The national postal operator is renewing the self-guided load carriers in its sorting centres. It will buy their motorised drive wheels by open tender, 800 a year. Each carrier has two and steers by their speed difference.

Depot fitters must be able to change a worn tyre with the drive still on the vehicle and its grease sealed in. To keep later tenders open, the motor must come off at the standard 60 mm servo face: 50 mm pilot, four 5.5 mm holes on a 70 mm circle, 14 x 30 mm shaft. The vehicle must know the motor's angle at switch-on.

The unit bolts to the outer face of an upright plate. This has an 82 H7 bore, six holes for M6 screws on a 98 mm circle, and a 32 mm slot from the bore to its lower edge. Everything inboard must pass through that opening. The halls are at 5 to 40 °C, with paper dust and wet-mopped floors.

The maker is a turning and gear-cutting shop. It cannot grind tooth flanks, and its toolroom can take on three new moulds.

| Need | Target or limit |
|---|---|
| Tyre | 160 mm diameter, 60 mm wide |
| Load on the wheel | 4000 N |
| Speed | at least 1.5 m/s |
| Continuous pull | at least 190 N |
| Wheel torque for up to 2 s | 51 N m |
| Supply and motor power | 48 V, 400 W |
| Stop from full speed, 400 kg on the wheel | within 1 m |
| Hold without power, 400 kg | 5% slope |
| Play at the tread, motor held | at most 0.5 mm |
| Running at full load before overhaul | 8000 h |
| Reach from the plate's outer face | 150 mm inboard, 90 mm outboard |
| Mass without cables | at most 9 kg |
| Protection | IP64 |

# The design

Stations are distances outboard from the motor's mounting face. The vehicle's plate bears at station 13.

**1. The ratio has a narrow window**

At 1.5 m/s a 160 mm tyre turns at 179 rpm. A 400 W motor at 3000 rpm gives 1.27 N m, and 3.8 N m at peak. I allow 90% efficiency. The peak torque then needs a ratio of at least 51 / (3.8 x 0.9) = 14.9, and the speed allows at most 3000 / 179 = 16.8. I take 15. That gives 200 rpm, 1.68 m/s, 17.1 N m continuous (214 N at the tread) and 51.3 N m at peak.

**2. The gears go inside the wheel**

- A belt from a motor beside the wheel loses. Even a pulley no bigger than the 14 mm shaft needs a 210 mm partner, larger than the tyre.
- A gearbox between plate and motor loses. Gears and main bearings take about 52 mm, and the motor end already reaches 133 mm inboard. The sum is 185 mm, against 150.
- Gears in the hub, on the motor's axis, use space that the tyre needs anyway.

**3. Two stages, the second with standing planets**

One planetary stage of 15:1 inside a 72 mm ring would need three 33.4 mm planets standing 33.4 mm apart, so their teeth would clash. Two stages fit:

| Stage | Sun / planet / ring | Module, planet width | Ratio |
|---|---|---|---|
| First, carrier turns | 24 / 36 / 96 | 0.6, 10 mm | 5 |
| Second, ring turns | 24 / 24 / 72 | 1, 18 mm | 3 |

The second ring is cut in the hub. If that stage's carrier turned instead, the ratio would be 20 and the speed only 1.26 m/s. Standing planets also let the fixed spindle pass between them to a bearing on the far side.

Peak tooth force at the first sun is 3.8 / 0.0072 / 3 = 176 N. Bending is 176 / (10 x 0.6 x 0.34) = 86 MPa. The second sun sees 528 N on a larger tooth, again 86 MPa. The first carrier and second sun float as one, with 0.15 mm of room all round, so that the planets share the load.

Flanks stay unground. Bores and seats are ground true to the hardened teeth instead. The thin fixed ring is cut from quenched and tempered tube and not hardened again, which would distort it.

**4. Floor load passes round the teeth**

Two 80 x 100 x 10 bearings straddle the ring gear, with centres at stations 40 and 79.5. The tyre's middle is at 54. The inner bearing takes 4000 x 25.5 / 39.5 = 2580 N and the outer 1420 N. With a 13 kN dynamic rating, the inner one lasts (13 / 2.58)³ = 128 million turns, or 10,600 h at 200 rpm. Side by side at 40 and 50, the outer would carry 5600 N and last about 1000 h.

The spindle is split so that planets and hub can go on. Three posts on the inner spindle pass between the planets, and the outer spindle is screwed to them with six M5. A ground lip on the posts centres it. The planet pins have 0.04 mm of clearance there and only clock it. A shim, here 0.46 mm, takes out the bearings' end play.

**5. The tyre leaves without opening the drive**

The tread is moulded on an aluminium rim, held to the hub by six M6 screws from outside. The hub cap is 111.7 mm across and the rim's seat 112, so rim and tread slide off over the closed cap. The tread is 7.5 mm thick at its middle and keyed over a raised land.

**6. Drive, stop, hold, and know the angle**

- **Coupling:** a slit input shaft grips the motor shaft with one M4 screw. Peak torque needs 3.8 / 0.007 = 543 N of friction. At 0.12 that is 2.3 kN on each side, within an M4 screw's preload of about 4 kN at class 8.8.
- **Stopping:** the motor does it. 641 N on 400 kg gives 1.6 m/s².
- **Holding:** a 1.3 N m spring-applied brake behind the motor gives 1.3 x 15 / 0.08 = 244 N at the tread. On the wheel itself it would need 15 times the torque.
- **Angle:** a magnet on the shaft's end faces an absolute sensor across 1 mm.

**7. Dust, water and the plate's slot**

A 90 x 110 lip seal closes the hub, and a 20 x 35 seal keeps grease from the motor. O-rings close the cap, adapter and motor joints. Two cables leave through gasketed hoods: one for three phases and earth, one shielded 12-core for sensor and brake.

The unit enters the plate turned a quarter, with its hoods in the slot. It is then turned back, and a key reaches the clamp screw through the slot and a plugged hole in the adapter.

**Making 800 a year**

- **Moulds (three):** tread in TPU round the primed rim; two hoods in PA6-GF30, each with one slide.
- **Hub, 42CrMo4:** turned, broached, induction hardened; seats ground in one holding.
- **Spindles, C45:** turned; the inner one also milled and ground.
- **Planets and suns, 16MnCr5:** turned, hobbed, case-hardened, bores or seats ground.
- **Carrier, input shaft, motor shaft, 42CrMo4:** turned, then broached, slit or keywayed. Input pins are 100Cr6, hardened and ground.
- **Rim, cap, adapter, motor shields, 6061:** turned from bar or tube.
- **Motor body and cover, 6063:** sawn from extrusion and bored.
- **Small pieces:** bronze sun guide and brass magnet holder turned; keeper, shim and gaskets laser-cut; sensor board etched and populated.
- **Bought:** stator, rotor, brake, bearings, dowels, seals, connectors, screws.

**Assembly**

1. Press the fixed ring, sun guide and three output pins into the inner spindle.
2. Fit bearings and seal to the hub, and slide it on.
3. Add second sun, washers and output planets. Close with outer spindle and shim.
4. Press the loaded first carrier onto the second sun, backing the sun through the outer spindle's 16 mm hole.
5. Fit input shaft and first sun to the adapter, then the seal over the sun. Grease, screw the adapter on, close the cap.
6. Build the motor, set the sensor's zero with the rotor locked by a current, then fit cover and hoods.
7. Slide the motor into the clamp. Tighten four M5 flange screws, then the clamp, and plug the hole.
8. Screw on the rim.

For a motor change, step 7 is reversed.

**Check against the brief**

| Target | Verdict |
|---|---|
| Tyre 160 x 60 mm | met |
| 4000 N | met for bearings; tread to be tested |
| 1.5 m/s | met, 1.68 |
| 190 N pull | not shown yet; 214 by calculation, but the closed motor's heat at 40 °C must be worked out and efficiency tested |
| 51 N m | to be tested; 51.3 by calculation, which leaves no reserve if efficiency falls below 90%; the motor's peak torque or the ratio must then rise |
| 48 V, 400 W | met for the motor; the vehicle must also supply 24 V for the brake and 5 V for the sensor, which the buyer has yet to confirm |
| Stop in 1 m | to be tested with power on, as 1.68² / (2 x 1.6) = 0.88 m leaves the drive 0.07 s to respond; missed if power fails, 2.3 m |
| Hold on 5% | met, 244 N against 196 N |
| Play 0.5 mm | to be tested; teeth (0.10/36 + 0.05/18/3) x 80 = 0.30 mm, needle bearings an estimated 0.1 mm |
| 8000 h | to be tested; main bearings 10,600 h in straight running; their life in turns and that of the tooth flanks must be worked out first |
| 150 / 90 mm reach | met, 133 / 79; the longer brake may take the 17 mm left inboard |
| 9 kg | met by estimate, 7.5 |
| IP64, halls at 5 to 40 °C | to be tested |
| Tyre change, motor face, plate, angle at switch-on | met: 112 mm rim seat over 111.7 mm cap; 50 mm pilot, four 5.5 mm holes on 70 mm, shaft 14 x 30; six M6 on 98 mm, 80 mm motor through the bore, hoods, 21 mm wide above their screw ears, through the slot; absolute sensor |

Weak spots, some still open:

- The TPU tread's heat and wear under steady full load are unproven; if it fails a running test, its compound or thickness must change.
- Side forces in turns shorten the bearing life above; the buyer must be asked how large and frequent they are.
- A 5% climb leaves 18 N of rated pull for rolling drag, so climbs draw on the short-term torque, planned for 3 s only. How long climbs last is a question to the buyer.
- The brake is for holding, not for repeated stops.
- Unground flanks need the play that they are given.
- The first-stage pins are held at one end only, and rely on a heavy press fit.

**Power lost at full speed**

Only the 1.3 N m brake then slows the carrier: 244 N on 400 kg gives 0.61 m/s² and a stop in 2.3 m, which could run someone down. Before release it must be replaced by a longer one, rated for emergency stops from 3000 rpm, with at least 1.68² / 2 x 400 x 0.08 / 15 = 3.0 N m and an allowance for its closing time. It cannot be wider, as the flange screws are reached past its cover, so a brake maker must confirm that torque with at most 17 mm more length. The model doesn't have this longer brake yet; it still shows the 1.3 N m one.

design.py (build123d, millimetres) builds the pieces and their assembly, and ends with product, the parts list, where each made piece names the folder of its shop programs. Its other words: bodies: what moves as one, the first standing still; joins: how the copies of a body hold; joints: a tree, each at 0 in the pose drawn; couples: gears, screws, belts and cables; rolls: how it runs on the floor; cables: drawn only; order: each copy with the way it comes from, and how far; show: about six seconds of the product at work; stands: false if it is held, hung or bolted down; mounted: what a wall, door or bench holds; along: threaded on before the wire is fixed; planet: wheels on a carrier; part_of: the larger machine; carries: the load of its use; yearly: how many are made in a year; spec: the ratings, loads, sizes and flows of such a product; drives: what moves each axis. Part 1 of 3:

FILE: design.py
"""Planetary geared drive wheel for a guided vehicle: 160 x 60 tyre, two-stage 15:1 hub reducer, 400 W 48 V servo motor."""
import math

from build123d import *


# Stations (_AT) are measured along the axle from the motor's mounting face: outboard for wheel and reducer, inboard for the motor.

# Fits, on the diameter; each comes off, or goes on, the shaft, unless the inner part is bought or standard
SLIP, PILOT, PRESS, SEAT = 0.02, 0.04, 0.025, 0.01  # SEAT: the light press or push fit of a bearing
CUP_FIT, MAIN_FIT, SHRINK_FIT = 0.02, 0.02, 0.08  # N6 round a needle cup, M7 round a main bearing; the stator stays tight at 90 C
PIN_FIT = 0.035  # u6 in H7, as an input pin is held at one end only
PITCH = {2.5: 0.45, 3: 0.5, 4: 0.7, 5: 0.8, 6: 1.0}
CLEARANCE = {2.5: 2.9, 3: 3.4, 4: 4.5, 5: 5.5, 6: 6.6}
COUNTERBORE = {4: 8, 5: 10, 6: 11}
DRILL_POINT = 140

# Bearings and seals: bore, outside, width
MAIN_BEARING, INPUT_BEARING = (80, 100, 10), (20, 32, 7)
FRONT_BEARING, REAR_BEARING = (15, 35, 11), (12, 28, 8)
INPUT_NEEDLES, OUTPUT_NEEDLES = (8, 12, 10), (10, 14, 12)
INPUT_WASHER, OUTPUT_WASHER = (8, 14, 0.5), (10, 16, 0.5)
HUB_SEAL, INPUT_SEAL = (90, 110, 8), (20, 35, 5)
CORD, GLAND_DEPTH, GLAND_W = 1.5, 1.2, 2  # O-rings, squeezed by a fifth
THIN_CORD, THIN_GLAND_DEPTH, THIN_GLAND_W = 1, 0.8, 1.3  # between the parts of the motor's housing, and under its face

# Tyre and rim
TYRE_D, TYRE_W, SHOULDER_W, SHOULDER_DROP = 160, 60, 11, 4
AXLE_H = TYRE_D / 2
RIM_D, RIM_GAP = 140, 0.5
RIM_SEAT_D = 112
RIM_LAND_D, RIM_EDGE_W, RIM_RAMP_W = 145, 2, 3.5  # the tread is keyed over this raised land, which has a knurled band
RIM_PCD, RIM_SCREWS, RIM_THREAD = 125, 6, 6
RIM_SCREW_L, RIM_SINK = 50, 7
WHEEL_TURN = 25

# Adapter and mounting flange; the chassis plate has an 82 H7 bore and six M6 on a 98 circle, which go 7 to 10 deep
# A slot 32 wide opens that bore to the plate's lower edge: hoods and cables pass it with the unit turned a quarter, and the key then reaches the clamp screw through it
STEP_D, ADAPTER_T = 82, 11
CHASSIS_PILOT_D, ADAPTER_D = STEP_D - PILOT, STEP_D - 0.2  # the steel spindle alone centres the unit, f7; the adapter passes freely
FLANGE_AT, FLANGE_D, FLANGE_T, RUNNING_GAP = 13, 110, 9, 2
CHASSIS_PCD, CHASSIS_SCREWS, CHASSIS_THREAD = 98, 6, 6
ADAPTER_PCD, ADAPTER_SCREWS, ADAPTER_THREAD, ADAPTER_SCREW_L, ADAPTER_SINK = 72, 4, 4, 12, 4.5
SPIGOT_D, SPIGOT_END, ADAPTER_GLAND_AT, FACE_GLAND_D = 65, 18, 13, 54

# Gears: 20 degree involutes in grease, (1 + 96 / 24) x (72 / 24) = 15
# The first carrier and the second sun float as one between their planets, which so share the load
PRESSURE_ANGLE, PLANETS = 20, 3
THINNING, RING_PLAY = 0.02, 0.04  # off each sun's and planet's tooth, and off a ring's: 0.04 of backlash at a sun, 0.06 at a ring, under 13 arcminutes at the wheel
MODULE_1, SUN_1, PLANET_1, RING_1, WIDTH_1 = 0.6, 24, 36, 96, 10
MODULE_2, SUN_2, PLANET_2, RING_2, WIDTH_2 = 1, 24, 24, 72, 18
RING_ADDENDUM = 0.9
ORBIT_1, ORBIT_2 = MODULE_1 * (SUN_1 + PLANET_1) / 2, MODULE_2 * (SUN_2 + PLANET_2) / 2
RATIO_1, RATIO_2 = 1 + RING_1 / SUN_1, RING_2 / SUN_2
CARRIER_TURN = 180 / SUN_2  # a gap of the second sun faces each planet
END_PLAY = 0.1  # on each side of a planet
SIDE_ROOM = INPUT_WASHER[2] + END_PLAY

# Input shaft and first stage
COLLAR_AT, COLLAR_D, COLLAR_W, NECK_D, SLIT = 3.5, 32, 8, 23, 1.2
JAW_ROOT = 6  # how far past the axis the cross slit frees the two jaws
CLAMP_OFFSET, CLAMP_SEAT, CLAMP_THREAD, CLAMP_SCREW_L, CLAMP_POCKET_W = 11.5, 5, 4, 12, 9.6
CLAMP_AT = COLLAR_AT + COLLAR_W / 2
CLAMP_ROOM_D, PLUG_THREAD, PLUG_L, PLUG_SEAT, PLUG_SPOT_D = 37, 5, 5, 38, 5.6
INPUT_BEARING_AT, INPUT_SEAL_AT = 14.5, 24.5
SNAP_RING = (29.5, 33, 1.2)
SNAP_RING_AT = INPUT_BEARING_AT + INPUT_BEARING[2]
SUN_1_AT, SUN_1_BORE, SUN_1_W = 32, 8, 10.5
FIXED_RING_D, FIXED_RING_W = 64, 11
CARRIER_AT, CARRIER_D, CARRIER_T = SUN_1_AT + FIXED_RING_W, 51, 5
SCALLOP_R, SCALLOP_OFFSET = 16, 30
PLANET_1_AT = CARRIER_AT - SIDE_ROOM - WIDTH_1
PIN_HEAD_D, PIN_HEAD_T, PIN_HEAD_EDGE, PIN_SHANK_D = 12, 1.5, 0.3, 7
PIN_1_AT = PLANET_1_AT - SIDE_ROOM - PIN_HEAD_T

# Spindle and second stage
WEB_AT, WEB_T, CARRIER_ROOM_D = CARRIER_AT + CARRIER_T + 0.5, 6.5, 56
FLOOR_AT = WEB_AT + WEB_T
SUN_NECK_D, SUN_FLOAT, GUIDE_D, GUIDE_W = 18, 0.15, 26, 5  # a bronze guide holds the floating sun endwise, and leaves it this much room all round
GUIDE_AT = FLOOR_AT - GUIDE_W
PLANET_2_AT = FLOOR_AT + SIDE_ROOM
OUTER_AT = PLANET_2_AT + WIDTH_2 + SIDE_ROOM
POST_D, POCKET_D, SUN_ROOM_D = 68, 29, 28
POST_PILOT_D, POST_PILOT_L, BACKING_HOLE_D = 32, 3, 16  # a lip on the three posts centres the outer spindle
POST_SCREW_R, POST_SCREW_SPREAD, POST_THREAD, POST_SCREW_L, POST_SINK = 27.5, 13, 5, 16, 5.5
PIN_2_D, PIN_2_L, VENT_D, SEAT_LEAD = 10, 30, 6, 0.4  # the outer spindle's vents are tapped M6, to jack it off the pins
PIN_2_AT = (FLOOR_AT + OUTER_AT - PIN_2_L) / 2
SPLINE_TEETH, SPLINE_MINOR, SPLINE_MAJOR, SPLINE_W, FLUTE_R = 6, 13.5, 16, 3.5, 2
SUN_2_AT, SPLINE_END, SUN_SHOULDER_D = CARRIER_AT + 0.5, GUIDE_AT - END_PLAY, 21
SUN_2_TEETH_AT, SUN_2_W = PLANET_2_AT - 0.2, WIDTH_2 + 0.4
INNER_MAIN_AT, OUTER_MAIN_AT = 35, OUTER_AT + 0.3
INNER_SHOULDER_D, OUTER_SHOULDER_D = 86, 94  # each bears on one ring of a main bearing
SHIM_T, SHIM_PLAY = 0.46, 0.3  # picked from 0.3, 0.38, 0.46 and 0.61, singly or in twos, to take out the bearings' play: the ring gear then rises only 0.02 under 4000 N
OUTER_T = OUTER_MAIN_AT + MAIN_BEARING[2] + 2 - OUTER_AT

# Hub and cap
HUB_AT, HUB_FLANGE_D = FLANGE_AT + FLANGE_T + RUNNING_GAP, 135
HUB_FLANGE_T, HUB_END = 12, OUTER_AT + OUTER_T + 1.5
CAP_T, CAP_SPIGOT, CAP_GLAND_AT = 2, 3.3, HUB_END - GLAND_W - 0.4
CAP_PCD, CAP_SCREWS, CAP_THREAD, CAP_SCREW_L = 106, 6, 3, 6
CAP_JACKS = 2  # tapped holes in which the cap's own screws lift it off its O-ring

# Motor housing; its face is the 60 mm servo frame: pilot 50 x 3, four 5.5 holes on a 70 circle, shaft 14 x 30
FRAME, FRAME_CORNER_D = 60, 80
MOTOR_PILOT_D, MOTOR_PILOT_H, MOTOR_PCD, MOTOR_THREAD, MOTOR_SCREW_L = 50, 3, 70, 5, 14
SHAFT_D, SHAFT_L = 14, 30
BODY_AT, REAR_AT, COVER_AT, MOTOR_L = 6.5, 74.5, 78.5, 120
GROOVE_FROM, GROOVE_R, EDGE_R, SEAM = 20, 4.75, 2, 0.3
TIE_ALONG, TIE_OUT, TIE_THREAD, NOTCH_R = 17, 26.5, 3, 3.4
FRONT_NOTCH, REAR_NOTCH, COVER_NOTCH = 3.2, 4.5, 4
SHIELD_SCREW_L, COVER_SCREW_L = 10, 50
BORE_D, COVER_WALL, SPIGOT_L = 53, 3, 3.5
FRONT_GLAND_AT, STATOR_GLAND_AT, COVER_GLAND_AT = 8, 72.3, 79.5

# Inside the motor
STATOR_AT, STATOR_D, STATOR_BORE, STACK_L, YOKE_D, STATOR_TEETH, TOOTH_W, END_TURN = 22, 54, 30, 38, 48, 12, 4.4, 5
ROTOR_D, ROTOR_BORE, POLES, MAGNET_T, SKEW = 29, 16, 8, 2.5, 7.5
KEEPER_D, KEEPER_BORE, KEEPER_T, KEEPER_PCD, KEEPER_SCREWS, KEEPER_SCREW_L = 50, 30, 1.9, 43, 3, 8
CIRCLIP_GROOVE_D, CIRCLIP_T = 14.3, 1
REAR_BEARING_AT = REAR_AT - SPIGOT_L
WAVE_WASHER, WAVE_PRELOAD = (23, 27.6, 0.3, 1.4), 0.4  # bore, outside, sheet, working height; it stands 3.4 high when free, and is drawn only this much into its seats
BRAKE_AT, BRAKE_D, BRAKE_L, BRAKE_PCD, BRAKE_SCREWS, BRAKE_SCREW_L, BRAKE_SINK = 82.5, 48, 21, 40, 3, 25, 3.2
BRAKE_FLANGE_T, BRAKE_DISC_D, BRAKE_DISC_T, BRAKE_PLATE_T, BRAKE_GAP = 2, 32, 3, 2.5, 0.15
BRAKE_DISC_AT = BRAKE_AT + BRAKE_FLANGE_T + BRAKE_GAP
BRAKE_HUB_AT, BRAKE_HUB = BRAKE_AT + 1, (10, 18, 12)  # bore, across corners, length
BRAKE_SQUARE, BRAKE_SLIDE = 14, 0.1  # the disc slides on the square hub, so that the springs pinch it on both faces
KEY_W, KEY_L, KEY_DEPTH = 3, 10, 1.8  # DIN 6885
KEY_AT = BRAKE_HUB_AT + BRAKE_HUB[2] / 2
HOLDER_AT, HOLDER_D, HOLDER_BORE, HOLDER_GRIP = BRAKE_HUB_AT + BRAKE_HUB[2], 12, 8, 6
MAGNET_D, MAGNET_H = 6, 2.5
STANDOFF_L, BOARD_THREAD, BOARD_HOLE_D, BOARD_SCREW_L = 6, 2.5, 2.7, 5
BOARD_AT, BOARD_D, BOARD_T, BOARD_FLAT = BRAKE_AT + BRAKE_L + STANDOFF_L, 51, 1.6, 23.5
SENSOR_H, SENSOR_GAP = 1.2, 1
HOLDER_L = BOARD_AT - SENSOR_H - SENSOR_GAP - HOLDER_AT
SOCKET_L, SOCKET_H, SOCKET_WALL, BOARD_PLUG_L, SIGNAL_WAYS, BRAKE_WAYS = 5.4, 4.5, 0.7, 7, 12, 2  # Molex Pico-Clasp, 1 mm pitch
SOCKET_X, PLUG_AT = BOARD_FLAT - SOCKET_L / 2, BOARD_AT - SOCKET_H / 2  # at the board's edge, right under the cover's window
BRAKE_SOCKET_R, BRAKE_LEAD_R, LEAD_NOTCH_W = 12.5, 22, 4  # on the board's back; the brake's lead comes up through a notch

# Cable hoods: start, width, roof line (along, height), sleeve height, screws (along, across), top of the cheeks, ribs (along)
POWER_HOOD = dict(at=45, width=20, roof=[(0, 12), (5.5, 12), (8, 10.5), (10.5, 10.5), (13, 12), (17, 12), (22, 9), (29, 7.5)], sleeve=5,
                  screws=[(along, across) for along in (10, 24) for across in (-13.5, 13.5)], cheeks=[], ribs=[20.5, 24.5])
SIGNAL_HOOD = dict(at=86, width=20, roof=[(0, 15), (18, 15), (20, 12.5), (26, 12)], sleeve=9,
                   screws=[(27, -13), (4, 13.5)], cheeks=[(0, 12), (9, 9), (26, 8.5)], ribs=[])
HOOD_WALL, HOOD_FOOT, HOOD_DRAFT, HOOD_R, EAR_R, HOOD_THREAD, HOOD_SCREW_L = 1.6, 3, 1.5, 3, 3.8, 2.5, 8
HOOD_EDGE_R, ROOF_R, CHEEK_T = 2.2, 3, 0.5
RIB_T, RIB_DRAFT = 1, 0.5
GASKET_T, GASKET_SQUEEZED, STOP_D = 1.2, 1, 5  # a stop under each screw passes the gasket and seats on the metal
POWER_WAY = (67.5, 6, 15)  # the motor socket's slot: station, along, across
SIGNAL_WAY, SIGNAL_WAY_R = (101, 18, 16), 3.5  # the window through which a finger reaches the board's plug
CONTACTS, CONTACT_PITCH, CONTACT_D, CONTACT_L, CONTACT_TAIL = 4, 3, 1.3, 4, 7.5  # U, V, W and earth
INSERT_L, INSERT_H, INSERT_FRONT, POTTING = 7.5, 5.5, 3.3, 0.1  # the plug in the power hood
EARTH_AT, EARTH_SCREW_L, TAG_RING, TAG_T, TAG_W = 61.4, 4, 5, 0.5, 2.4  # on bare metal under the power hood
CORE_D, LEAD_D = 1.8, 0.9  # a power core, and the thickness of a flat row of signal cores
CABLE_D, SLEEVE_D, SLEEVE_L = 6, 9.5, 5
SLEEVE_HOLE_D, SLEEVE_NECK_D, SLEEVE_END = 7.6, 7.9, 3.5  # the hole squeezes the neck by a sixth
FERRULE_D, FERRULE_L = 8.4, 3  # crimped on the sheath behind the sleeve, it takes a pull on the cable

# The two cables, 0.8 m each, tied in a hank as delivered: corners of each one's way from its hood to its plug
POWER_RUN = [
    (52, 36, 80), (43, 36, 80), (34, 36, 80), (21, 44, 74), (19, 63, 49), (20, 93, 33), (30, 113, 23), (47, 130, 22), (69, 149, 21), (97, 161, 20),
    (111, 179, 28), (111, 199, 21), (97, 209, 8), (73, 198, 0), (67, 157, 18), (45, 135, 20), (24, 118, 21), (11, 96, 38), (16, 73, 33), (31, 66, 18),
    (45, 81, 4), (45, 114, 12), (54, 130, 13), (70, 136, 14), (97, 129, 27), (113, 147, 31), (112, 167, 23), (96, 176, 9), (71, 160, 0), (49, 136, 10),
    (34, 122, 8), (30, 92, 3), (29, 70, 4), (34, 50, 4), (43, 36, 5), (56, 28, 6), (66, 28, 6), (76, 28, 6)]
SIGNAL_RUN = [
    (93, 40, 80), (81, 40, 80), (73, 42.5, 79), (64, 46.5, 76), (55, 47, 75), (44, 47.5, 75), (28, 54, 70), (26, 72, 48), (26, 94, 35), (37, 109, 25),
    (52, 128, 17), (72, 142, 22), (92, 150, 35), (108, 169, 43), (109, 189, 38), (99, 200, 27), (83, 197, 15), (61, 173, 15), (47, 135, 14), (30, 128, 12),
    (1, 116, 3), (-1, 89, 3), (18, 75, 9), (40, 86, 18), (41, 121, 14), (55, 139, 17), (64, 171, -1), (84, 184, 9), (96, 177, 25), (98, 158, 32),
    (89, 139, 24), (68, 139, 7), (52, 134, 9), (40, 115, 7), (36, 94, 8), (35, 76, 4), (42, 61, 3), (56, 52, 4), (66, 52, 4), (76, 52, 4)]
HANK_AT, HANK_TURN, HANK_D, TIE_WIRE = (49, 132, 15), 45, 21, 2
POWER_PLUG, SIGNAL_PLUG = (CONTACTS // 2, 5.7, 16, 12), (SIGNAL_WAYS // 2 + 1, 3, 9, 8)  # ways in each of two rows, pitch, length, height
BOOT_L = 10

INBOARD = Plane((0, 0, AXLE_H), x_dir=(0, 1, 0), z_dir=(1, 0, 0)).location
OUTBOARD = Plane((0, 0, AXLE_H), x_dir=(0, 1, 0), z_dir=(-1, 0, 0)).location
FLIP = Rot(180, 0, 0)
ON_BASE = (Align.CENTER, Align.CENTER, Align.MIN)


def polar(r, angle):
    return r * math.cos(math.radians(angle)), r * math.sin(math.radians(angle))


def circle_of(pcd, count, start=0):
    return [polar(pcd / 2, start + 360 * k / count) for k in range(count)]


def pinwheel(x, y):
    return [(x, y), (-y, x), (-x, -y), (y, -x)]


PLANET_ANGLES = [360 * k / PLANETS for k in range(PLANETS)]
POST_SCREWS = [polar(POST_SCREW_R, a + 180 / PLANETS + side * POST_SCREW_SPREAD) for a in PLANET_ANGLES for side in (-1, 1)]
MOTOR_SCREWS = circle_of(MOTOR_PCD, 4, 45)
SHIELD_SCREWS, COVER_SCREWS = pinwheel(TIE_ALONG, TIE_OUT), pinwheel(-TIE_ALONG, TIE_OUT)
BRAKE_BOLTS, STANDOFFS = circle_of(BRAKE_PCD, BRAKE_SCREWS, 90 / BRAKE_SCREWS), circle_of(BRAKE_PCD, BRAKE_SCREWS, 180 / BRAKE_SCREWS)
*PHASE_ACROSS, EARTH_ACROSS = CONTACT_ROW = [CONTACT_PITCH * (k - (CONTACTS - 1) / 2) for k in range(CONTACTS)]


def section(corners, datum=0):
    """The (radius, z) outline of a turned piece from its corners: (diameter, station) or (diameter, station, chamfer)."""
    points = [Vector(c[0] / 2, c[1] - datum) for c in corners]
    outline = []
    for k, (corner, here) in enumerate(zip(corners, points)):
        near = (points[k - 1], points[(k + 1) % len(points)])
        outline += [here + (p - here).normalized() * corner[2] for p in near] if len(corner) > 2 else [here]
    return [(round(p.X, 4), round(p.Y, 4)) for p in outline]


def upright(outline):
    with BuildSketch(Plane.XZ) as sketch:
        Polygon(*outline, align=None)
    return sketch.sketch


def gland(d, floor_d, at, width):
    """Corners of a groove in a diameter."""
    return [(d, at), (floor_d, at), (floor_d, at + width), (d, at + width)]


def thin_gland(d, at):
    return gland(d, round(d) - 2 * THIN_GLAND_DEPTH, at, THIN_GLAND_W)


def ring_section(bore, outside, width, edge=0.3):
    return section([(bore, 0, edge), (outside, 0, edge), (outside, width, edge), (bore, width, edge)])


def tap_drill(thread):
    return round(thread - PITCH[thread], 2)


def drilled_depth(thread, depth):
    return abs(depth) + 2.5 * PITCH[thread]


def tapped(thread, depth, drilled=None):
    """A blind tapped hole from z = 0 to depth, up or down, with its drilled end."""
    way, core, end = math.copysign(1, depth), tap_drill(thread) / 2, drilled or drilled_depth(thread, depth)
    point = core / math.tan(math.radians(DRILL_POINT / 2))
    with BuildPart() as hole:
        revolve(upright([(0, 0), (thread / 2, 0), (thread / 2, depth), (core, depth), (core, way * end), (0, way * (end + point))]), Axis.Z)
    return hole.part


def stepped(*steps):
    """A hole from z = 0, up or down: each step is (diameter, the z at which it ends)."""
    outline, start = [(0, 0)], 0
    for d, end in steps:
        outline, start = outline + [(d / 2, start), (d / 2, end)], end
    with BuildPart() as hole:
        revolve(upright(outline + [(0, start)]), Axis.Z)
    return hole.part


def pin_seat(d, depth, through):
    """A bored seat with a lead-in, and a vent from its floor to z = through."""
    way = math.copysign(1, depth)
    with BuildPart() as hole:
        revolve(upright([(0, 0), (d / 2 + SEAT_LEAD, 0), (d / 2, way * SEAT_LEAD), (d / 2, depth), (VENT_D / 2, depth), (VENT_D / 2, through), (0, through)]), Axis.Z)
    return hole.part


def at_height(points, z):
    return [(x, y, z) for x, y in points]


def flank(module, teeth, thickness, low, high, steps):
    """(radius, half angle) along an involute flank, for a tooth of that thickness on the pitch circle."""
    pitch_r, alpha = module * teeth / 2, math.radians(PRESSURE_ANGLE)
    base_r, involute = pitch_r * math.cos(alpha), lambda a: math.tan(a) - a
    radii = [low + (high - low) * k / steps for k in range(steps + 1)]
    return [(r, math.degrees(thickness / (2 * pitch_r) + involute(alpha) - involute(math.acos(min(1, base_r / r))))) for r in radii]


def tip_d(module, teeth):
    return module * (teeth + 2)


def ring_tip_d(module, teeth):
    return module * (teeth - 2 * RING_ADDENDUM)


def tooth_gaps(module, teeth):
    """The gaps that the hob cuts; a tooth stands on +x."""
    root, half = module * (teeth / 2 - 1.25), 180 / teeth
    side = flank(module, teeth, math.pi * module / 2 - THINNING, root + 0.55 * module, module * (teeth / 2 + 1.1), 4)
    lower, upper = [polar(r, a - half) for r, a in side], [polar(r, half - a) for r, a in side]
    with BuildSketch() as gap:
        with BuildLine():
            Spline(*lower)
            Line(lower[-1], upper[-1])
            Spline(*upper)
            ThreePointArc(lower[0], (root, 0), upper[0])
        make_face()
    with BuildSketch() as gaps:
        with PolarLocations(0, teeth, half):
            add(gap.sketch)
    return gaps.sketch


def ring_broach(module, teeth):
    """The outline of the broach for an internal gear; a gap lies on +x."""
    side = flank(module, teeth, math.pi * module / 2 + RING_PLAY, ring_tip_d(module, teeth) / 2 - 0.05, module * (teeth / 2 + 1.25), 5)
    tooth = [(r, -a) for r, a in side] + side[::-1]
    return [polar(r, 360 * k / teeth + a) for k in range(teeth) for r, a in tooth]


def spline_broach():
    """The outline of the broach for the straight-sided spline, which is tight on its flanks and on its outside diameter."""
    minor, major = SPLINE_MINOR / 2 - 0.1, SPLINE_MAJOR / 2
    foot, crown = (math.degrees(math.asin((SPLINE_W - SEAT) / 2 / r)) for r in (minor, major))
    tooth = [(minor, -foot), *[(major, crown * k / 4) for k in range(-4, 5)], (minor, foot)]
    return [polar(r, 360 * k / SPLINE_TEETH + a) for k in range(SPLINE_TEETH) for r, a in tooth]


def flat(outline, z=0):
    with BuildSketch(Plane.XY.offset(z)) as sketch:
        Polygon(*outline, align=None)
    return sketch.sketch


# Wheel

LAND_AT = RIM_EDGE_W + RIM_RAMP_W
RIM_BED = [(RIM_D, 0), (RIM_D, RIM_EDGE_W), (RIM_LAND_D, LAND_AT), (RIM_LAND_D, TYRE_W - LAND_AT), (RIM_D, TYRE_W - RIM_EDGE_W), (RIM_D, TYRE_W)]
RIM_SECTION = section([(HUB_FLANGE_D + RIM_GAP, 0, 0.4), *RIM_BED, (RIM_SEAT_D, TYRE_W, 0.5), (RIM_SEAT_D, HUB_FLANGE_T, 0.8), (HUB_FLANGE_D + RIM_GAP, HUB_FLANGE_T)])


def make_tread():
    crown, side = TYRE_D / 2, TYRE_D / 2 - SHOULDER_DROP
    with BuildPart() as tread:
        with BuildSketch(Plane.XZ):
            with BuildLine():
                Polyline((side, 0), *section(RIM_BED), (side, TYRE_W))
                Line((crown, SHOULDER_W), (crown, TYRE_W - SHOULDER_W))
                TangentArc((crown, SHOULDER_W), (side, 0), tangent=(0, -1))
                TangentArc((crown, TYRE_W - SHOULDER_W), (side, TYRE_W), tangent=(0, 1))
            make_face()
        revolve(axis=Axis.Z)
    return tread.part


def make_rim():
    with BuildPart() as rim:
        revolve(upright(RIM_SECTION), Axis.Z)
        with Locations(*at_height(circle_of(RIM_PCD, RIM_SCREWS), TYRE_W)):
            add(stepped((COUNTERBORE[RIM_THREAD], -RIM_SINK), (CLEARANCE[RIM_THREAD], HUB_FLANGE_T - TYRE_W)), mode=Mode.SUBTRACT)
    return rim.part


SEAL_FLOOR_AT, HUB_D, MAIN_SEAT_D = HUB_AT + HUB_SEAL[2], RIM_SEAT_D - 2 * PILOT, MAIN_BEARING[1] - MAIN_FIT  # f6, M7
HUB_SECTION = section([
    (HUB_SEAL[1], HUB_AT, 0.8), (HUB_FLANGE_D, HUB_AT, 0.5), (HUB_FLANGE_D, HUB_AT + HUB_FLANGE_T, 0.6), (HUB_D, HUB_AT + HUB_FLANGE_T),
    (HUB_D, HUB_END, 0.6), (MAIN_SEAT_D, HUB_END, 0.6), (MAIN_SEAT_D, OUTER_MAIN_AT), (OUTER_SHOULDER_D, OUTER_MAIN_AT),
    (OUTER_SHOULDER_D, PLANET_2_AT + WIDTH_2), (ring_tip_d(MODULE_2, RING_2), PLANET_2_AT + WIDTH_2, 0.4), (ring_tip_d(MODULE_2, RING_2), PLANET_2_AT, 0.4),
    (OUTER_SHOULDER_D, PLANET_2_AT), (OUTER_SHOULDER_D, INNER_MAIN_AT + MAIN_BEARING[2]), (MAIN_SEAT_D, INNER_MAIN_AT + MAIN_BEARING[2]),
    (MAIN_SEAT_D, SEAL_FLOOR_AT, 0.8), (HUB_SEAL[1], SEAL_FLOOR_AT)], HUB_AT)
CAP_TAP = CAP_SCREW_L - CAP_T + 1.5


def make_hub():
    with BuildPart() as hub:
        revolve(upright(HUB_SECTION), Axis.Z)
        with Locations(*circle_of(RIM_PCD, RIM_SCREWS)):
            add(stepped((RIM_THREAD, HUB_FLANGE_T)), mode=Mode.SUBTRACT)
        with Locations(*at_height(circle_of(CAP_PCD, CAP_SCREWS, 180 / CAP_SCREWS), HUB_END - HUB_AT)):
            add(tapped(CAP_THREAD, -CAP_TAP), mode=Mode.SUBTRACT)
        extrude(flat(ring_broach(MODULE_2, RING_2), PLANET_2_AT - HUB_AT), WIDTH_2, mode=Mode.SUBTRACT)
    return hub.part


CAP_FIT_D, CAP_GLAND_D = MAIN_SEAT_D - PILOT, MAIN_BEARING[1] - 2 * GLAND_DEPTH
CAP_SECTION = section([
    (0, HUB_END), (OUTER_SHOULDER_D, HUB_END), (OUTER_SHOULDER_D, HUB_END - CAP_SPIGOT), (CAP_FIT_D, HUB_END - CAP_SPIGOT, 0.3),
    *gland(CAP_FIT_D, CAP_GLAND_D, CAP_GLAND_AT, GLAND_W), (CAP_FIT_D, HUB_END), (RIM_SEAT_D - 0.3, HUB_END), (RIM_SEAT_D - 0.3, HUB_END + CAP_T, 0.3), (0, HUB_END + CAP_T)], HUB_END)


def make_hub_cap():
    with BuildPart() as cap:
        revolve(upright(CAP_SECTION), Axis.Z)
        with Locations(*circle_of(CAP_PCD, CAP_SCREWS, 180 / CAP_SCREWS)):
            add(stepped((CLEARANCE[CAP_THREAD], CAP_T)), mode=Mode.SUBTRACT)
        with Locations(*circle_of(CAP_PCD, CAP_JACKS)):
            add(stepped((CAP_THREAD, CAP_T)), mode=Mode.SUBTRACT)
    return cap.part


# Spindle

LAND_END, SEAT_END = INNER_MAIN_AT - 3.5, INNER_MAIN_AT + MAIN_BEARING[2] + 1
JOURNAL_D, POST_PILOT_FIT_D, POST_PILOT_END = MAIN_BEARING[0] - SEAT, POST_PILOT_D - SLIP, OUTER_AT + POST_PILOT_L  # h6, g6
PIN_2_HOLE_D, PIN_2_SLIP_D = PIN_2_D - PRESS, PIN_2_D + PILOT  # the pins are tight in the inner spindle, and only clock the outer one
SPINDLE_SECTION = section([
    (SPIGOT_D, ADAPTER_T, 0.8), (CHASSIS_PILOT_D, ADAPTER_T, 0.3), (CHASSIS_PILOT_D, FLANGE_AT), (FLANGE_D, FLANGE_AT, 0.5), (FLANGE_D, FLANGE_AT + FLANGE_T, 0.5),
    (HUB_SEAL[0], FLANGE_AT + FLANGE_T), (HUB_SEAL[0], LAND_END), (INNER_SHOULDER_D, INNER_MAIN_AT), (JOURNAL_D, INNER_MAIN_AT), (JOURNAL_D, SEAT_END),
    (MAIN_BEARING[0] - 1, SEAT_END + 1.5), (MAIN_BEARING[0] - 1, FLOOR_AT, 0.8), (POST_D, FLOOR_AT), (POST_D, OUTER_AT, 0.5),
    (POST_PILOT_FIT_D, OUTER_AT), (POST_PILOT_FIT_D, POST_PILOT_END, 0.6), (SUN_ROOM_D, POST_PILOT_END, 0.4), (SUN_ROOM_D, FLOOR_AT),
    (GUIDE_D, FLOOR_AT, 0.4), (GUIDE_D, GUIDE_AT), (GUIDE_D - 2.5, GUIDE_AT), (GUIDE_D - 2.5, WEB_AT),
    (CARRIER_ROOM_D, WEB_AT), (CARRIER_ROOM_D, CARRIER_AT), (FIXED_RING_D, CARRIER_AT), (FIXED_RING_D, SUN_1_AT), (SPIGOT_D, SUN_1_AT - 1.5)], ADAPTER_T)
POST_TAP, ADAPTER_TAP = POST_SCREW_L - OUTER_T + POST_SINK + 2, ADAPTER_SCREW_L - ADAPTER_T + ADAPTER_SINK + 2


def make_inner_spindle():
    floor, top = FLOOR_AT - ADAPTER_T, OUTER_AT - ADAPTER_T
    with BuildPart() as spindle:
        revolve(upright(SPINDLE_SECTION), Axis.Z)
        with BuildSketch(Plane.XY.offset(floor)):  # a pocket for each planet leaves three posts
            with PolarLocations(ORBIT_2 + POCKET_D / 2, PLANETS):
                SlotCenterToCenter(POCKET_D, POCKET_D)
        extrude(amount=POST_PILOT_END - FLOOR_AT, mode=Mode.SUBTRACT)
        with Locations(*at_height(circle_of(2 * ORBIT_2, PLANETS), floor)):
            add(pin_seat(PIN_2_HOLE_D, PIN_2_AT - FLOOR_AT, -WEB_T), mode=Mode.SUBTRACT)
        with Locations(*at_height(POST_SCREWS, top)):
            add(tapped(POST_THREAD, -POST_TAP), mode=Mode.SUBTRACT)
        with Locations(*circle_of(ADAPTER_PCD, ADAPTER_SCREWS)):
            add(tapped(ADAPTER_THREAD, ADAPTER_TAP), mode=Mode.SUBTRACT)
        with Locations(*at_height(circle_of(CHASSIS_PCD, CHASSIS_SCREWS), FLANGE_AT - ADAPTER_T)):
            add(stepped((CHASSIS_THREAD, FLANGE_T)), mode=Mode.SUBTRACT)
    return spindle.part


SHIM_AT, REGISTER_END = OUTER_MAIN_AT + MAIN_BEARING[2], POST_PILOT_END + 0.5
LIP_AT = SHIM_AT + SHIM_T
OUTER_SECTION = section([
    (POST_PILOT_D, OUTER_AT, 0.5), (JOURNAL_D, OUTER_AT, 0.6), (JOURNAL_D, LIP_AT), (INNER_SHOULDER_D, LIP_AT), (INNER_SHOULDER_D, OUTER_AT + OUTER_T, 0.5),
    (BACKING_HOLE_D, OUTER_AT + OUTER_T, 0.5), (BACKING_HOLE_D, REGISTER_END), (POST_PILOT_D, REGISTER_END)], OUTER_AT)
PIN_2_SEAT = PIN_2_AT + PIN_2_L - OUTER_AT + 0.3


def make_outer_spindle():
    with BuildPart() as spindle:
        revolve(upright(OUTER_SECTION), Axis.Z)
        with Locations(*circle_of(2 * ORBIT_2, PLANETS)):
            add(pin_seat(PIN_2_SLIP_D, PIN_2_SEAT, OUTER_T), mode=Mode.SUBTRACT)
        with Locations(*at_height(POST_SCREWS, OUTER_T)):
            add(stepped((COUNTERBORE[POST_THREAD], -POST_SINK), (CLEARANCE[POST_THREAD], -OUTER_T)), mode=Mode.SUBTRACT)
    return spindle.part


def make_main_shim():
    with BuildPart() as shim:
        with BuildSketch():
            Circle(INNER_SHOULDER_D / 2)
            Circle((MAIN_BEARING[0] + SHIM_PLAY) / 2, mode=Mode.SUBTRACT)
        extrude(amount=SHIM_T)
    return shim.part


# Gear train

OUTPUT_CUP_SEAT_D, INPUT_CUP_SEAT_D = OUTPUT_NEEDLES[1] - CUP_FIT, INPUT_NEEDLES[1] - CUP_FIT
FIXED_RING_FIT_D, INPUT_JOURNAL_D = FIXED_RING_D + 2 * PRESS, INPUT_BEARING[0] + SEAT  # the press closes the ring's teeth, and takes 0.013 of their backlash
OUTPUT_PLANET_SECTION = ring_section(OUTPUT_CUP_SEAT_D, tip_d(MODULE_2, PLANET_2), WIDTH_2, 0.4)
INPUT_PLANET_SECTION = ring_section(INPUT_CUP_SEAT_D, tip_d(MODULE_1, PLANET_1), WIDTH_1)
FIRST_SUN_SECTION = ring_section(SUN_1_BORE, tip_d(MODULE_1, SUN_1), SUN_1_W, 0.4)
FIXED_RING_SECTION = ring_section(ring_tip_d(MODULE_1, RING_1), FIXED_RING_FIT_D, FIXED_RING_W, 0.4)


def spur_gear(outline, module, teeth, width):
    with BuildPart() as gear:
        revolve(upright(outline), Axis.Z)
        extrude(tooth_gaps(module, teeth), width, mode=Mode.SUBTRACT)
    return gear.part


def make_output_planet():
    return spur_gear(OUTPUT_PLANET_SECTION, MODULE_2, PLANET_2, WIDTH_2)


def make_input_planet():
    return spur_gear(INPUT_PLANET_SECTION, MODULE_1, PLANET_1, WIDTH_1)


def make_first_sun():
    return spur_gear(FIRST_SUN_SECTION, MODULE_1, SUN_1, SUN_1_W)


def make_fixed_ring():
    with BuildPart() as ring:
        revolve(upright(FIXED_RING_SECTION), Axis.Z)
        extrude(flat(ring_broach(MODULE_1, RING_1)), FIXED_RING_W, mode=Mode.SUBTRACT)
    return ring.part


SUN_2_TEETH_END = SUN_2_TEETH_AT + SUN_2_W
SECOND_SUN_SECTION = section([
    (0, SUN_2_AT), (SPLINE_MAJOR + PRESS, SUN_2_AT, 0.5), (SPLINE_MAJOR + PRESS, SPLINE_END), (SUN_NECK_D, SPLINE_END, 0.3), (SUN_NECK_D, FLOOR_AT + END_PLAY),
    (SUN_SHOULDER_D, FLOOR_AT + END_PLAY), (SUN_SHOULDER_D, SUN_2_TEETH_AT), (tip_d(MODULE_2, SUN_2), SUN_2_TEETH_AT, 0.4), (tip_d(MODULE_2, SUN_2), SUN_2_TEETH_END, 0.4),
    (0, SUN_2_TEETH_END)], SUN_2_AT)
FLUTE_APEX = SPLINE_W / 2 / math.sin(math.pi / SPLINE_TEETH)
FLUTE_OUTLINE = [(FLUTE_APEX + x, y) for x, y in (polar(SPLINE_MAJOR / 2, -180 / SPLINE_TEETH), polar(SPLINE_MAJOR / 2, 180 / SPLINE_TEETH), (0, 0))]


def make_second_sun():
    with BuildSketch() as flute:
        Polygon(*FLUTE_OUTLINE, align=None)
        fillet(flute.vertices().sort_by(Axis.X)[0], FLUTE_R)
    with BuildPart() as sun:
        revolve(upright(SECOND_SUN_SECTION), Axis.Z)
        extrude(tooth_gaps(MODULE_2, SUN_2), SUN_2_TEETH_END - SUN_2_AT, mode=Mode.SUBTRACT)
        with BuildSketch():
            with PolarLocations(0, SPLINE_TEETH, 180 / SPLINE_TEETH):
                add(flute.sketch)
        extrude(amount=SPLINE_END - SUN_2_AT, mode=Mode.SUBTRACT)
    return sun.part


GUIDE_SECTION = ring_section(SUN_NECK_D + 2 * SUN_FLOAT, GUIDE_D + 2 * PRESS, GUIDE_W)


def make_sun_guide():
    with BuildPart() as guide:
        revolve(upright(GUIDE_SECTION), Axis.Z)
    return guide.part


CARRIER_L = SPLINE_END - CARRIER_AT
CARRIER_SECTION = section([
    (SPLINE_MINOR, 0, 0.4), (CARRIER_D, 0, 0.3), (CARRIER_D, CARRIER_T, 0.3), (SUN_SHOULDER_D, CARRIER_T), (SUN_SHOULDER_D, CARRIER_L), (SPLINE_MINOR, CARRIER_L, 0.6)])
PIN_LEAD = 0.2


def make_carrier():
    with BuildPart() as carrier:
        revolve(upright(CARRIER_SECTION), Axis.Z)
        with PolarLocations(SCALLOP_OFFSET, PLANETS, 180 / PLANETS):
            Cylinder(SCALLOP_R, CARRIER_T, align=ON_BASE, mode=Mode.SUBTRACT)
        with PolarLocations(ORBIT_1, PLANETS):
            Cylinder(PIN_SHANK_D / 2, CARRIER_T, align=ON_BASE, mode=Mode.SUBTRACT)
            Cone(PIN_SHANK_D / 2 + PIN_LEAD, PIN_SHANK_D / 2, PIN_LEAD, align=ON_BASE, mode=Mode.SUBTRACT)
        extrude(flat(spline_broach()), CARRIER_L, mode=Mode.SUBTRACT)
    return carrier.part


PIN_1_L = CARRIER_AT + CARRIER_T - PIN_1_AT
INPUT_PIN_SECTION = section([
    (0, 0), (PIN_HEAD_D, 0, PIN_HEAD_EDGE), (PIN_HEAD_D, PIN_HEAD_T), (INPUT_NEEDLES[0], PIN_HEAD_T), (INPUT_NEEDLES[0], PIN_1_L - CARRIER_T),
    (PIN_SHANK_D + PIN_FIT, PIN_1_L - CARRIER_T), (PIN_SHANK_D + PIN_FIT, PIN_1_L, 0.4), (0, PIN_1_L)])


def make_input_pin():
    with BuildPart() as pin:
        revolve(upright(INPUT_PIN_SECTION), Axis.Z)
    return pin.part


SOCKET_END = SHAFT_L + 0.5
INPUT_SHAFT_SECTION = section([
    (SHAFT_D, COLLAR_AT, 0.5), (COLLAR_D, COLLAR_AT, 0.4), (COLLAR_D, COLLAR_AT + COLLAR_W, 0.4), (NECK_D, COLLAR_AT + COLLAR_W), (NECK_D, INPUT_BEARING_AT),
    (INPUT_JOURNAL_D, INPUT_BEARING_AT), (INPUT_JOURNAL_D, SUN_1_AT - 2.5), (INPUT_BEARING[0] - 2.5, SUN_1_AT), (SUN_1_BORE + PRESS, SUN_1_AT),
    (SUN_1_BORE + PRESS, SUN_1_AT + SUN_1_W, 0.4), (0, SUN_1_AT + SUN_1_W), (0, SOCKET_END), (SHAFT_D, SOCKET_END)], COLLAR_AT)
CLAMP_TAP, CLAMP_POCKET_X = CLAMP_SCREW_L + 1.5, CLAMP_OFFSET + 1


def make_input_shaft():
    outward = (Align.MIN, Align.CENTER, Align.MIN)
    with BuildPart() as shaft:
        revolve(upright(INPUT_SHAFT_SECTION), Axis.Z)
        Box(COLLAR_D, SLIT, COLLAR_W + SLIT, align=outward, mode=Mode.SUBTRACT)
        with Locations((-JAW_ROOT, 0, COLLAR_W)):  # the cross slit
            Box(COLLAR_D, COLLAR_D, SLIT, align=outward, mode=Mode.SUBTRACT)
        with BuildSketch(Plane.XZ.offset(-CLAMP_SEAT)):  # seat of the screw's head
            with Locations((CLAMP_POCKET_X + CLAMP_POCKET_W / 2, COLLAR_W / 2)):
                SlotCenterToCenter(CLAMP_POCKET_W, CLAMP_POCKET_W)
        extrude(amount=-COLLAR_D / 2, mode=Mode.SUBTRACT)
        with Locations(Location((CLAMP_OFFSET, CLAMP_SEAT, COLLAR_W / 2), (90, 0, 0))):
            add(stepped((CLEARANCE[CLAMP_THREAD], CLAMP_SEAT), (CLAMP_THREAD, CLAMP_TAP), (tap_drill(CLAMP_THREAD), COLLAR_D)), mode=Mode.SUBTRACT)
    return shaft.part


SPIGOT_FIT_D, SPIGOT_GLAND_D, NOSE_END = SPIGOT_D - PILOT, SPIGOT_D - 2 * GLAND_DEPTH, SUN_1_AT - 0.25
INPUT_SEAL_END, SNAP_SLOT = INPUT_SEAL_AT + INPUT_SEAL[2], SNAP_RING[2] + 0.1
PILOT_SEAT_D = MOTOR_PILOT_D + SLIP  # G7, on the frame's h7 pilot
ADAPTER_SECTION = section([
    (PILOT_SEAT_D, 0, 0.5), (ADAPTER_D, 0, 0.4), (ADAPTER_D, ADAPTER_T, 0.3), (SPIGOT_FIT_D, ADAPTER_T),
    *gland(SPIGOT_FIT_D, SPIGOT_GLAND_D, ADAPTER_GLAND_AT, GLAND_W), (SPIGOT_FIT_D, SPIGOT_END, 0.6), (FIXED_RING_D - 0.8, SPIGOT_END),
    (FIXED_RING_D - 0.8, NOSE_END, 0.3), (FIXED_RING_D - 4, NOSE_END), (FIXED_RING_D - 4, INPUT_SEAL_END), (INPUT_SEAL[1], INPUT_SEAL_END, 0.5), (INPUT_SEAL[1], INPUT_SEAL_AT),
    (INPUT_BEARING[1], INPUT_SEAL_AT, 0.4), *gland(INPUT_BEARING[1], SNAP_RING[1], SNAP_RING_AT, SNAP_SLOT)[::-1],
    (INPUT_BEARING[1], INPUT_BEARING_AT), (INPUT_BEARING[1] - 3.5, INPUT_BEARING_AT), (INPUT_BEARING[1] - 3.5, INPUT_BEARING_AT - 1.5),
    (CLAMP_ROOM_D, INPUT_BEARING_AT - 1.5), (CLAMP_ROOM_D, MOTOR_PILOT_H + 0.5), (PILOT_SEAT_D, MOTOR_PILOT_H + 0.5)])
MOTOR_TAP, PLUG_TAP = MOTOR_SCREW_L - BODY_AT + 1.5, PLUG_L + 1.5


def make_adapter():
    with BuildPart() as adapter:
        revolve(upright(ADAPTER_SECTION), Axis.Z)
        with BuildSketch():  # groove of the O-ring under the motor's face
            Circle((FACE_GLAND_D + THIN_GLAND_W) / 2)
            Circle((FACE_GLAND_D - THIN_GLAND_W) / 2, mode=Mode.SUBTRACT)
        extrude(amount=THIN_GLAND_DEPTH, mode=Mode.SUBTRACT)
        with Locations(*circle_of(ADAPTER_PCD, ADAPTER_SCREWS)):
            add(stepped((COUNTERBORE[ADAPTER_THREAD], ADAPTER_SINK), (CLEARANCE[ADAPTER_THREAD], ADAPTER_T)), mode=Mode.SUBTRACT)
        with Locations(*MOTOR_SCREWS):
            add(stepped((MOTOR_THREAD, MOTOR_TAP), (tap_drill(MOTOR_THREAD), ADAPTER_T)), mode=Mode.SUBTRACT)
        with Locations(Location((CLAMP_OFFSET, PLUG_SEAT, CLAMP_AT), (90, 0, 0))):  # the key's way to the clamp screw, from below
            add(stepped((PLUG_SPOT_D, -CLAMP_SEAT)), mode=Mode.SUBTRACT)
            add(stepped((PLUG_THREAD, PLUG_TAP), (tap_drill(PLUG_THREAD), PLUG_SEAT - CLAMP_SEAT)), mode=Mode.SUBTRACT)
    return adapter.part


# Motor

def frame_outline():
    """The 60 mm square with a groove down each corner for the flange screws."""
    with BuildSketch() as outline:
        Rectangle(FRAME, 2 * GROOVE_FROM)
        Rectangle(2 * GROOVE_FROM, FRAME)
        corners = outline.vertices().group_by(SortBy.DISTANCE)
        fillet(corners[0], GROOVE_R)
        fillet(outline.vertices().group_by(SortBy.DISTANCE)[-1], EDGE_R)
    return outline.sketch


def notches(screws, z):
    """Room for the heads of four tie screws, each open to its own side of the frame."""
    with BuildSketch(Plane.XY.offset(z)) as sketch:
        for k, (x, y) in enumerate(screws):
            with Locations(Location((x, y), 90 * (k + 1))):
                with Locations((NOTCH_R, 0)):
                    SlotCenterToCenter(2 * NOTCH_R, 2 * NOTCH_R)
    return sketch.sketch


def corner_notches(screws, z):
    """The same, open to the corner groove as well."""
    with BuildSketch(Plane.XY.offset(z)) as sketch:
        reach = 2 * NOTCH_R
        for x, y in screws:
            with Locations((x + math.copysign(reach, x), y + math.copysign(reach, y))):
                RectangleRounded(2 * (reach + NOTCH_R), 2 * (reach + NOTCH_R), NOTCH_R)
    return sketch.sketch


def hood_screws(hood):
    """(station, across) of a hood's screws; across runs down the motor's side."""
    return [(hood["at"] + along, across) for along, across in hood["screws"]]


def on_side(station, across=0):
    """On the frame's side that carries the hoods, in a motor piece's own axes; z points out of the face."""
    return Plane((FRAME / 2, -across, station), x_dir=(0, 0, 1), z_dir=(1, 0, 0)).location


def socket_outline(inset=0, z=0):
    """The motor socket's slot, which lies across the motor."""
    with BuildSketch(Plane.XY.offset(z)) as slot:
        SlotOverall(POWER_WAY[2] - 2 * inset, POWER_WAY[1] - 2 * inset, rotation=90)
    return slot.sketch


def cover_window():
    with BuildSketch(Plane(on_side(SIGNAL_WAY[0] - COVER_AT))) as window:
        RectangleRounded(*SIGNAL_WAY[1:], SIGNAL_WAY_R)
    return window.sketch


FRONT_SECTION = section([
    (KEEPER_BORE, -MOTOR_PILOT_H, 0.4), (MOTOR_PILOT_D - SLIP, -MOTOR_PILOT_H, 0.5), (MOTOR_PILOT_D - SLIP, 0), (FRAME_CORNER_D, 0, 0.3), (FRAME_CORNER_D, BODY_AT, 0.3),
    (BORE_D - PILOT, BODY_AT), *thin_gland(BORE_D - PILOT, FRONT_GLAND_AT), (BORE_D - PILOT, FRONT_BEARING[2], 0.5), (FRONT_BEARING[1], FRONT_BEARING[2], 0.5), (FRONT_BEARING[1], 0), (KEEPER_BORE, 0)])
KEEPER_TAP = KEEPER_SCREW_L - KEEPER_T + 1


def make_front_shield():
    with BuildPart() as shield:
        revolve(upright(FRONT_SECTION), Axis.Z)
        Box(FRAME, FRAME, FRAME, mode=Mode.INTERSECT)
        extrude(notches(SHIELD_SCREWS, 0), FRONT_NOTCH, mode=Mode.SUBTRACT)
        with Locations(*MOTOR_SCREWS):
            add(stepped((CLEARANCE[MOTOR_THREAD], BODY_AT)), mode=Mode.SUBTRACT)
        with Locations(*SHIELD_SCREWS):
            add(stepped((CLEARANCE[TIE_THREAD], BODY_AT)), mode=Mode.SUBTRACT)
        with Locations(*at_height(circle_of(KEEPER_PCD, KEEPER_SCREWS), FRONT_BEARING[2])):
            add(tapped(TIE_THREAD, -KEEPER_TAP), mode=Mode.SUBTRACT)
    return shield.part


def make_keeper():
    with BuildPart() as keeper:
        with BuildSketch():
            Circle(KEEPER_D / 2)
            Circle(KEEPER_BORE / 2, mode=Mode.SUBTRACT)
            with PolarLocations(KEEPER_PCD / 2, KEEPER_SCREWS):
                Circle(CLEARANCE[TIE_THREAD] / 2, mode=Mode.SUBTRACT)
        extrude(amount=KEEPER_T)
    return keeper.part


BODY_L, STATOR_SEAT_D = REAR_AT - BODY_AT, STATOR_D - SHRINK_FIT

BODY_SECTION = section([
    (BORE_D, BODY_AT, 0.5), (FRAME_CORNER_D, BODY_AT), (FRAME_CORNER_D, REAR_AT), (STATOR_SEAT_D, REAR_AT, 0.5), (STATOR_SEAT_D, STATOR_AT), (BORE_D, STATOR_AT)], BODY_AT)
TIE_TAP = COVER_SCREW_L - (MOTOR_L - COVER_NOTCH - REAR_AT) + 1
HOOD_TAP = HOOD_SCREW_L - HOOD_FOOT - GASKET_SQUEEZED + 0.7
HOOD_DRILL = HOOD_TAP + 0.7


def make_motor_body():
    with BuildPart() as body:
        extrude(frame_outline(), BODY_L)
        chamfer(body.edges().group_by(Axis.Z)[-1], SEAM)
        revolve(upright(BODY_SECTION), Axis.Z, mode=Mode.INTERSECT)
        with Locations(*SHIELD_SCREWS):
            add(tapped(TIE_THREAD, TIE_TAP), mode=Mode.SUBTRACT)
        with Locations(*at_height(SHIELD_SCREWS + COVER_SCREWS, BODY_L)):
            add(tapped(TIE_THREAD, -TIE_TAP), mode=Mode.SUBTRACT)
        extrude(on_side(POWER_WAY[0] - BODY_AT) * socket_outline(), -FRAME / 4, mode=Mode.SUBTRACT)
        with Locations(on_side(EARTH_AT - BODY_AT, EARTH_ACROSS)):
            add(stepped((HOOD_THREAD, -FRAME / 4)), mode=Mode.SUBTRACT)
        with Locations(*[on_side(station - BODY_AT, across) for station, across in hood_screws(POWER_HOOD)]):
            add(tapped(HOOD_THREAD, -HOOD_TAP, HOOD_DRILL), mode=Mode.SUBTRACT)
    return body.part


REAR_T, REAR_BLANK_D = COVER_AT - REAR_AT, 72
WAVE_AT = REAR_BEARING_AT + REAR_BEARING[2]
REAR_SECTION = section([
    (REAR_BEARING[1], REAR_BEARING_AT, 0.5), (STATOR_SEAT_D - PILOT, REAR_BEARING_AT, 0.5), *thin_gland(STATOR_SEAT_D - PILOT, STATOR_GLAND_AT), (STATOR_SEAT_D - PILOT, REAR_AT),
    (REAR_BLANK_D, REAR_AT), (REAR_BLANK_D, COVER_AT), (BORE_D - PILOT, COVER_AT), *thin_gland(BORE_D - PILOT, COVER_GLAND_AT), (BORE_D - PILOT, BRAKE_AT, 0.5),
    (WAVE_WASHER[0] - 1, BRAKE_AT, 0.3), (WAVE_WASHER[0] - 1, WAVE_AT + WAVE_WASHER[3]), (REAR_BEARING[1], WAVE_AT + WAVE_WASHER[3])], REAR_AT)
BRAKE_TAP = BRAKE_SCREW_L - BRAKE_L + BRAKE_SINK + 0.8


def make_rear_shield():
    with BuildPart() as shield:
        revolve(upright(REAR_SECTION), Axis.Z)
        extrude(frame_outline(), FRAME, both=True, mode=Mode.INTERSECT)
        with Locations(*SHIELD_SCREWS, *COVER_SCREWS):
            add(stepped((CLEARANCE[TIE_THREAD], REAR_T)), mode=Mode.SUBTRACT)
        with Locations(*at_height(BRAKE_BOLTS, BRAKE_AT - REAR_AT)):
            add(tapped(TIE_THREAD, -BRAKE_TAP), mode=Mode.SUBTRACT)
    return shield.part


COVER_L = MOTOR_L - COVER_AT
COVER_SECTION = section([(BORE_D, 0, 0.5), (FRAME_CORNER_D, 0), (FRAME_CORNER_D, COVER_L), (0, COVER_L), (0, COVER_L - COVER_WALL), (BORE_D, COVER_L - COVER_WALL)])


def make_rear_cover():
    with BuildPart() as cover:
        extrude(frame_outline(), COVER_L)
        chamfer(cover.edges().group_by(Axis.Z)[0], SEAM)
        revolve(upright(COVER_SECTION), Axis.Z, mode=Mode.INTERSECT)
        extrude(corner_notches(SHIELD_SCREWS, 0), REAR_NOTCH, mode=Mode.SUBTRACT)
        extrude(corner_notches(COVER_SCREWS, COVER_L), -COVER_NOTCH, mode=Mode.SUBTRACT)
        with Locations(*COVER_SCREWS):
            add(stepped((CLEARANCE[TIE_THREAD], COVER_L)), mode=Mode.SUBTRACT)
        extrude(cover_window(), -FRAME / 4, mode=Mode.SUBTRACT)
        with Locations(*[on_side(station - COVER_AT, across) for station, across in hood_screws(SIGNAL_HOOD)]):
            add(tapped(HOOD_THREAD, -HOOD_TAP, HOOD_DRILL), mode=Mode.SUBTRACT)
    return cover.part


SHAFT_END, CIRCLIP_SLOT = HOLDER_AT + HOLDER_GRIP, CIRCLIP_T + 0.1
FRONT_JOURNAL_D, REAR_JOURNAL_D = FRONT_BEARING[0] + SEAT, REAR_BEARING[0] + SEAT
SHAFT_SECTION = section([
    (0, -SHAFT_L), (SHAFT_D - SLIP, -SHAFT_L, 0.5), (SHAFT_D - SLIP, -MOTOR_PILOT_H), (FRONT_JOURNAL_D, 0.5 - MOTOR_PILOT_H),
    *gland(FRONT_JOURNAL_D, CIRCLIP_GROOVE_D, -CIRCLIP_SLOT, CIRCLIP_SLOT), (FRONT_JOURNAL_D, FRONT_BEARING[2]), (ROTOR_BORE + 3, FRONT_BEARING[2], 0.3),
    (ROTOR_BORE + 3, STATOR_AT, 0.3), (ROTOR_BORE + PRESS, STATOR_AT), (ROTOR_BORE + PRESS, STATOR_AT + STACK_L), (ROTOR_BORE - 0.5, STATOR_AT + STACK_L + 1),
    (ROTOR_BORE - 0.5, REAR_BEARING_AT, 0.3), (REAR_JOURNAL_D, REAR_BEARING_AT), (REAR_JOURNAL_D, WAVE_AT), (REAR_BEARING[0] - 0.3, WAVE_AT + 0.6), (REAR_BEARING[0] - 0.3, BRAKE_HUB_AT),
    (BRAKE_HUB[0] - SLIP, BRAKE_HUB_AT), (BRAKE_HUB[0] - SLIP, HOLDER_AT, 0.3), (HOLDER_BORE - PILOT, HOLDER_AT), (HOLDER_BORE - PILOT, SHAFT_END, 0.4), (0, SHAFT_END)])
KEY_FLOOR = BRAKE_HUB[0] / 2 - KEY_DEPTH


def make_motor_shaft():
    with BuildPart() as shaft:
        revolve(upright(SHAFT_SECTION), Axis.Z)
        with BuildSketch(Plane((KEY_FLOOR, 0, KEY_AT), x_dir=(0, 0, 1), z_dir=(1, 0, 0))):
            SlotOverall(KEY_L, KEY_W)
        extrude(amount=KEY_W, mode=Mode.SUBTRACT)
    return shaft.part


HOLDER_DEPTH, HOLDER_VENT_D = HOLDER_GRIP + 0.6, MAGNET_D - 2
HOLDER_SECTION = section([
    (HOLDER_BORE, 0, 0.4), (HOLDER_D, 0, 0.3), (HOLDER_D, HOLDER_L, 0.3), (MAGNET_D + 0.1, HOLDER_L), (MAGNET_D + 0.1, HOLDER_L - MAGNET_H),
    (HOLDER_VENT_D, HOLDER_L - MAGNET_H), (HOLDER_VENT_D, HOLDER_DEPTH), (HOLDER_BORE, HOLDER_DEPTH)])


def make_magnet_holder():  # brass, so that the steel shaft leaves the magnet's field alone
    with BuildPart() as holder:
        revolve(upright(HOLDER_SECTION), Axis.Z)
    return holder.part


def make_encoder_board():
    with BuildPart() as board:
        with BuildSketch():
            Circle(BOARD_D / 2)
            with Locations((BOARD_FLAT, 0)):
                Rectangle(BOARD_D, BOARD_D, align=(Align.MIN, Align.CENTER), mode=Mode.SUBTRACT)
            with Locations((0, -BRAKE_LEAD_R - BOARD_D / 2)):
                SlotCenterToCenter(BOARD_D, LEAD_NOTCH_W, rotation=90, mode=Mode.SUBTRACT)
            with Locations(*STANDOFFS):
                Circle(BOARD_HOLE_D / 2, mode=Mode.SUBTRACT)
        extrude(amount=BOARD_T)
    return board.part


# Cable hoods: x along the motor from the hood's front, z out from the gasket

def hood_plan(hood, inset=0, cheek=0):
    length = hood["roof"][-1][0]
    with BuildSketch() as plan:
        with Locations((length / 2, 0)):
            RectangleRounded(length - 2 * inset, hood["width"] - 2 * inset + 2 * cheek, HOOD_R - inset)
    return plan.sketch
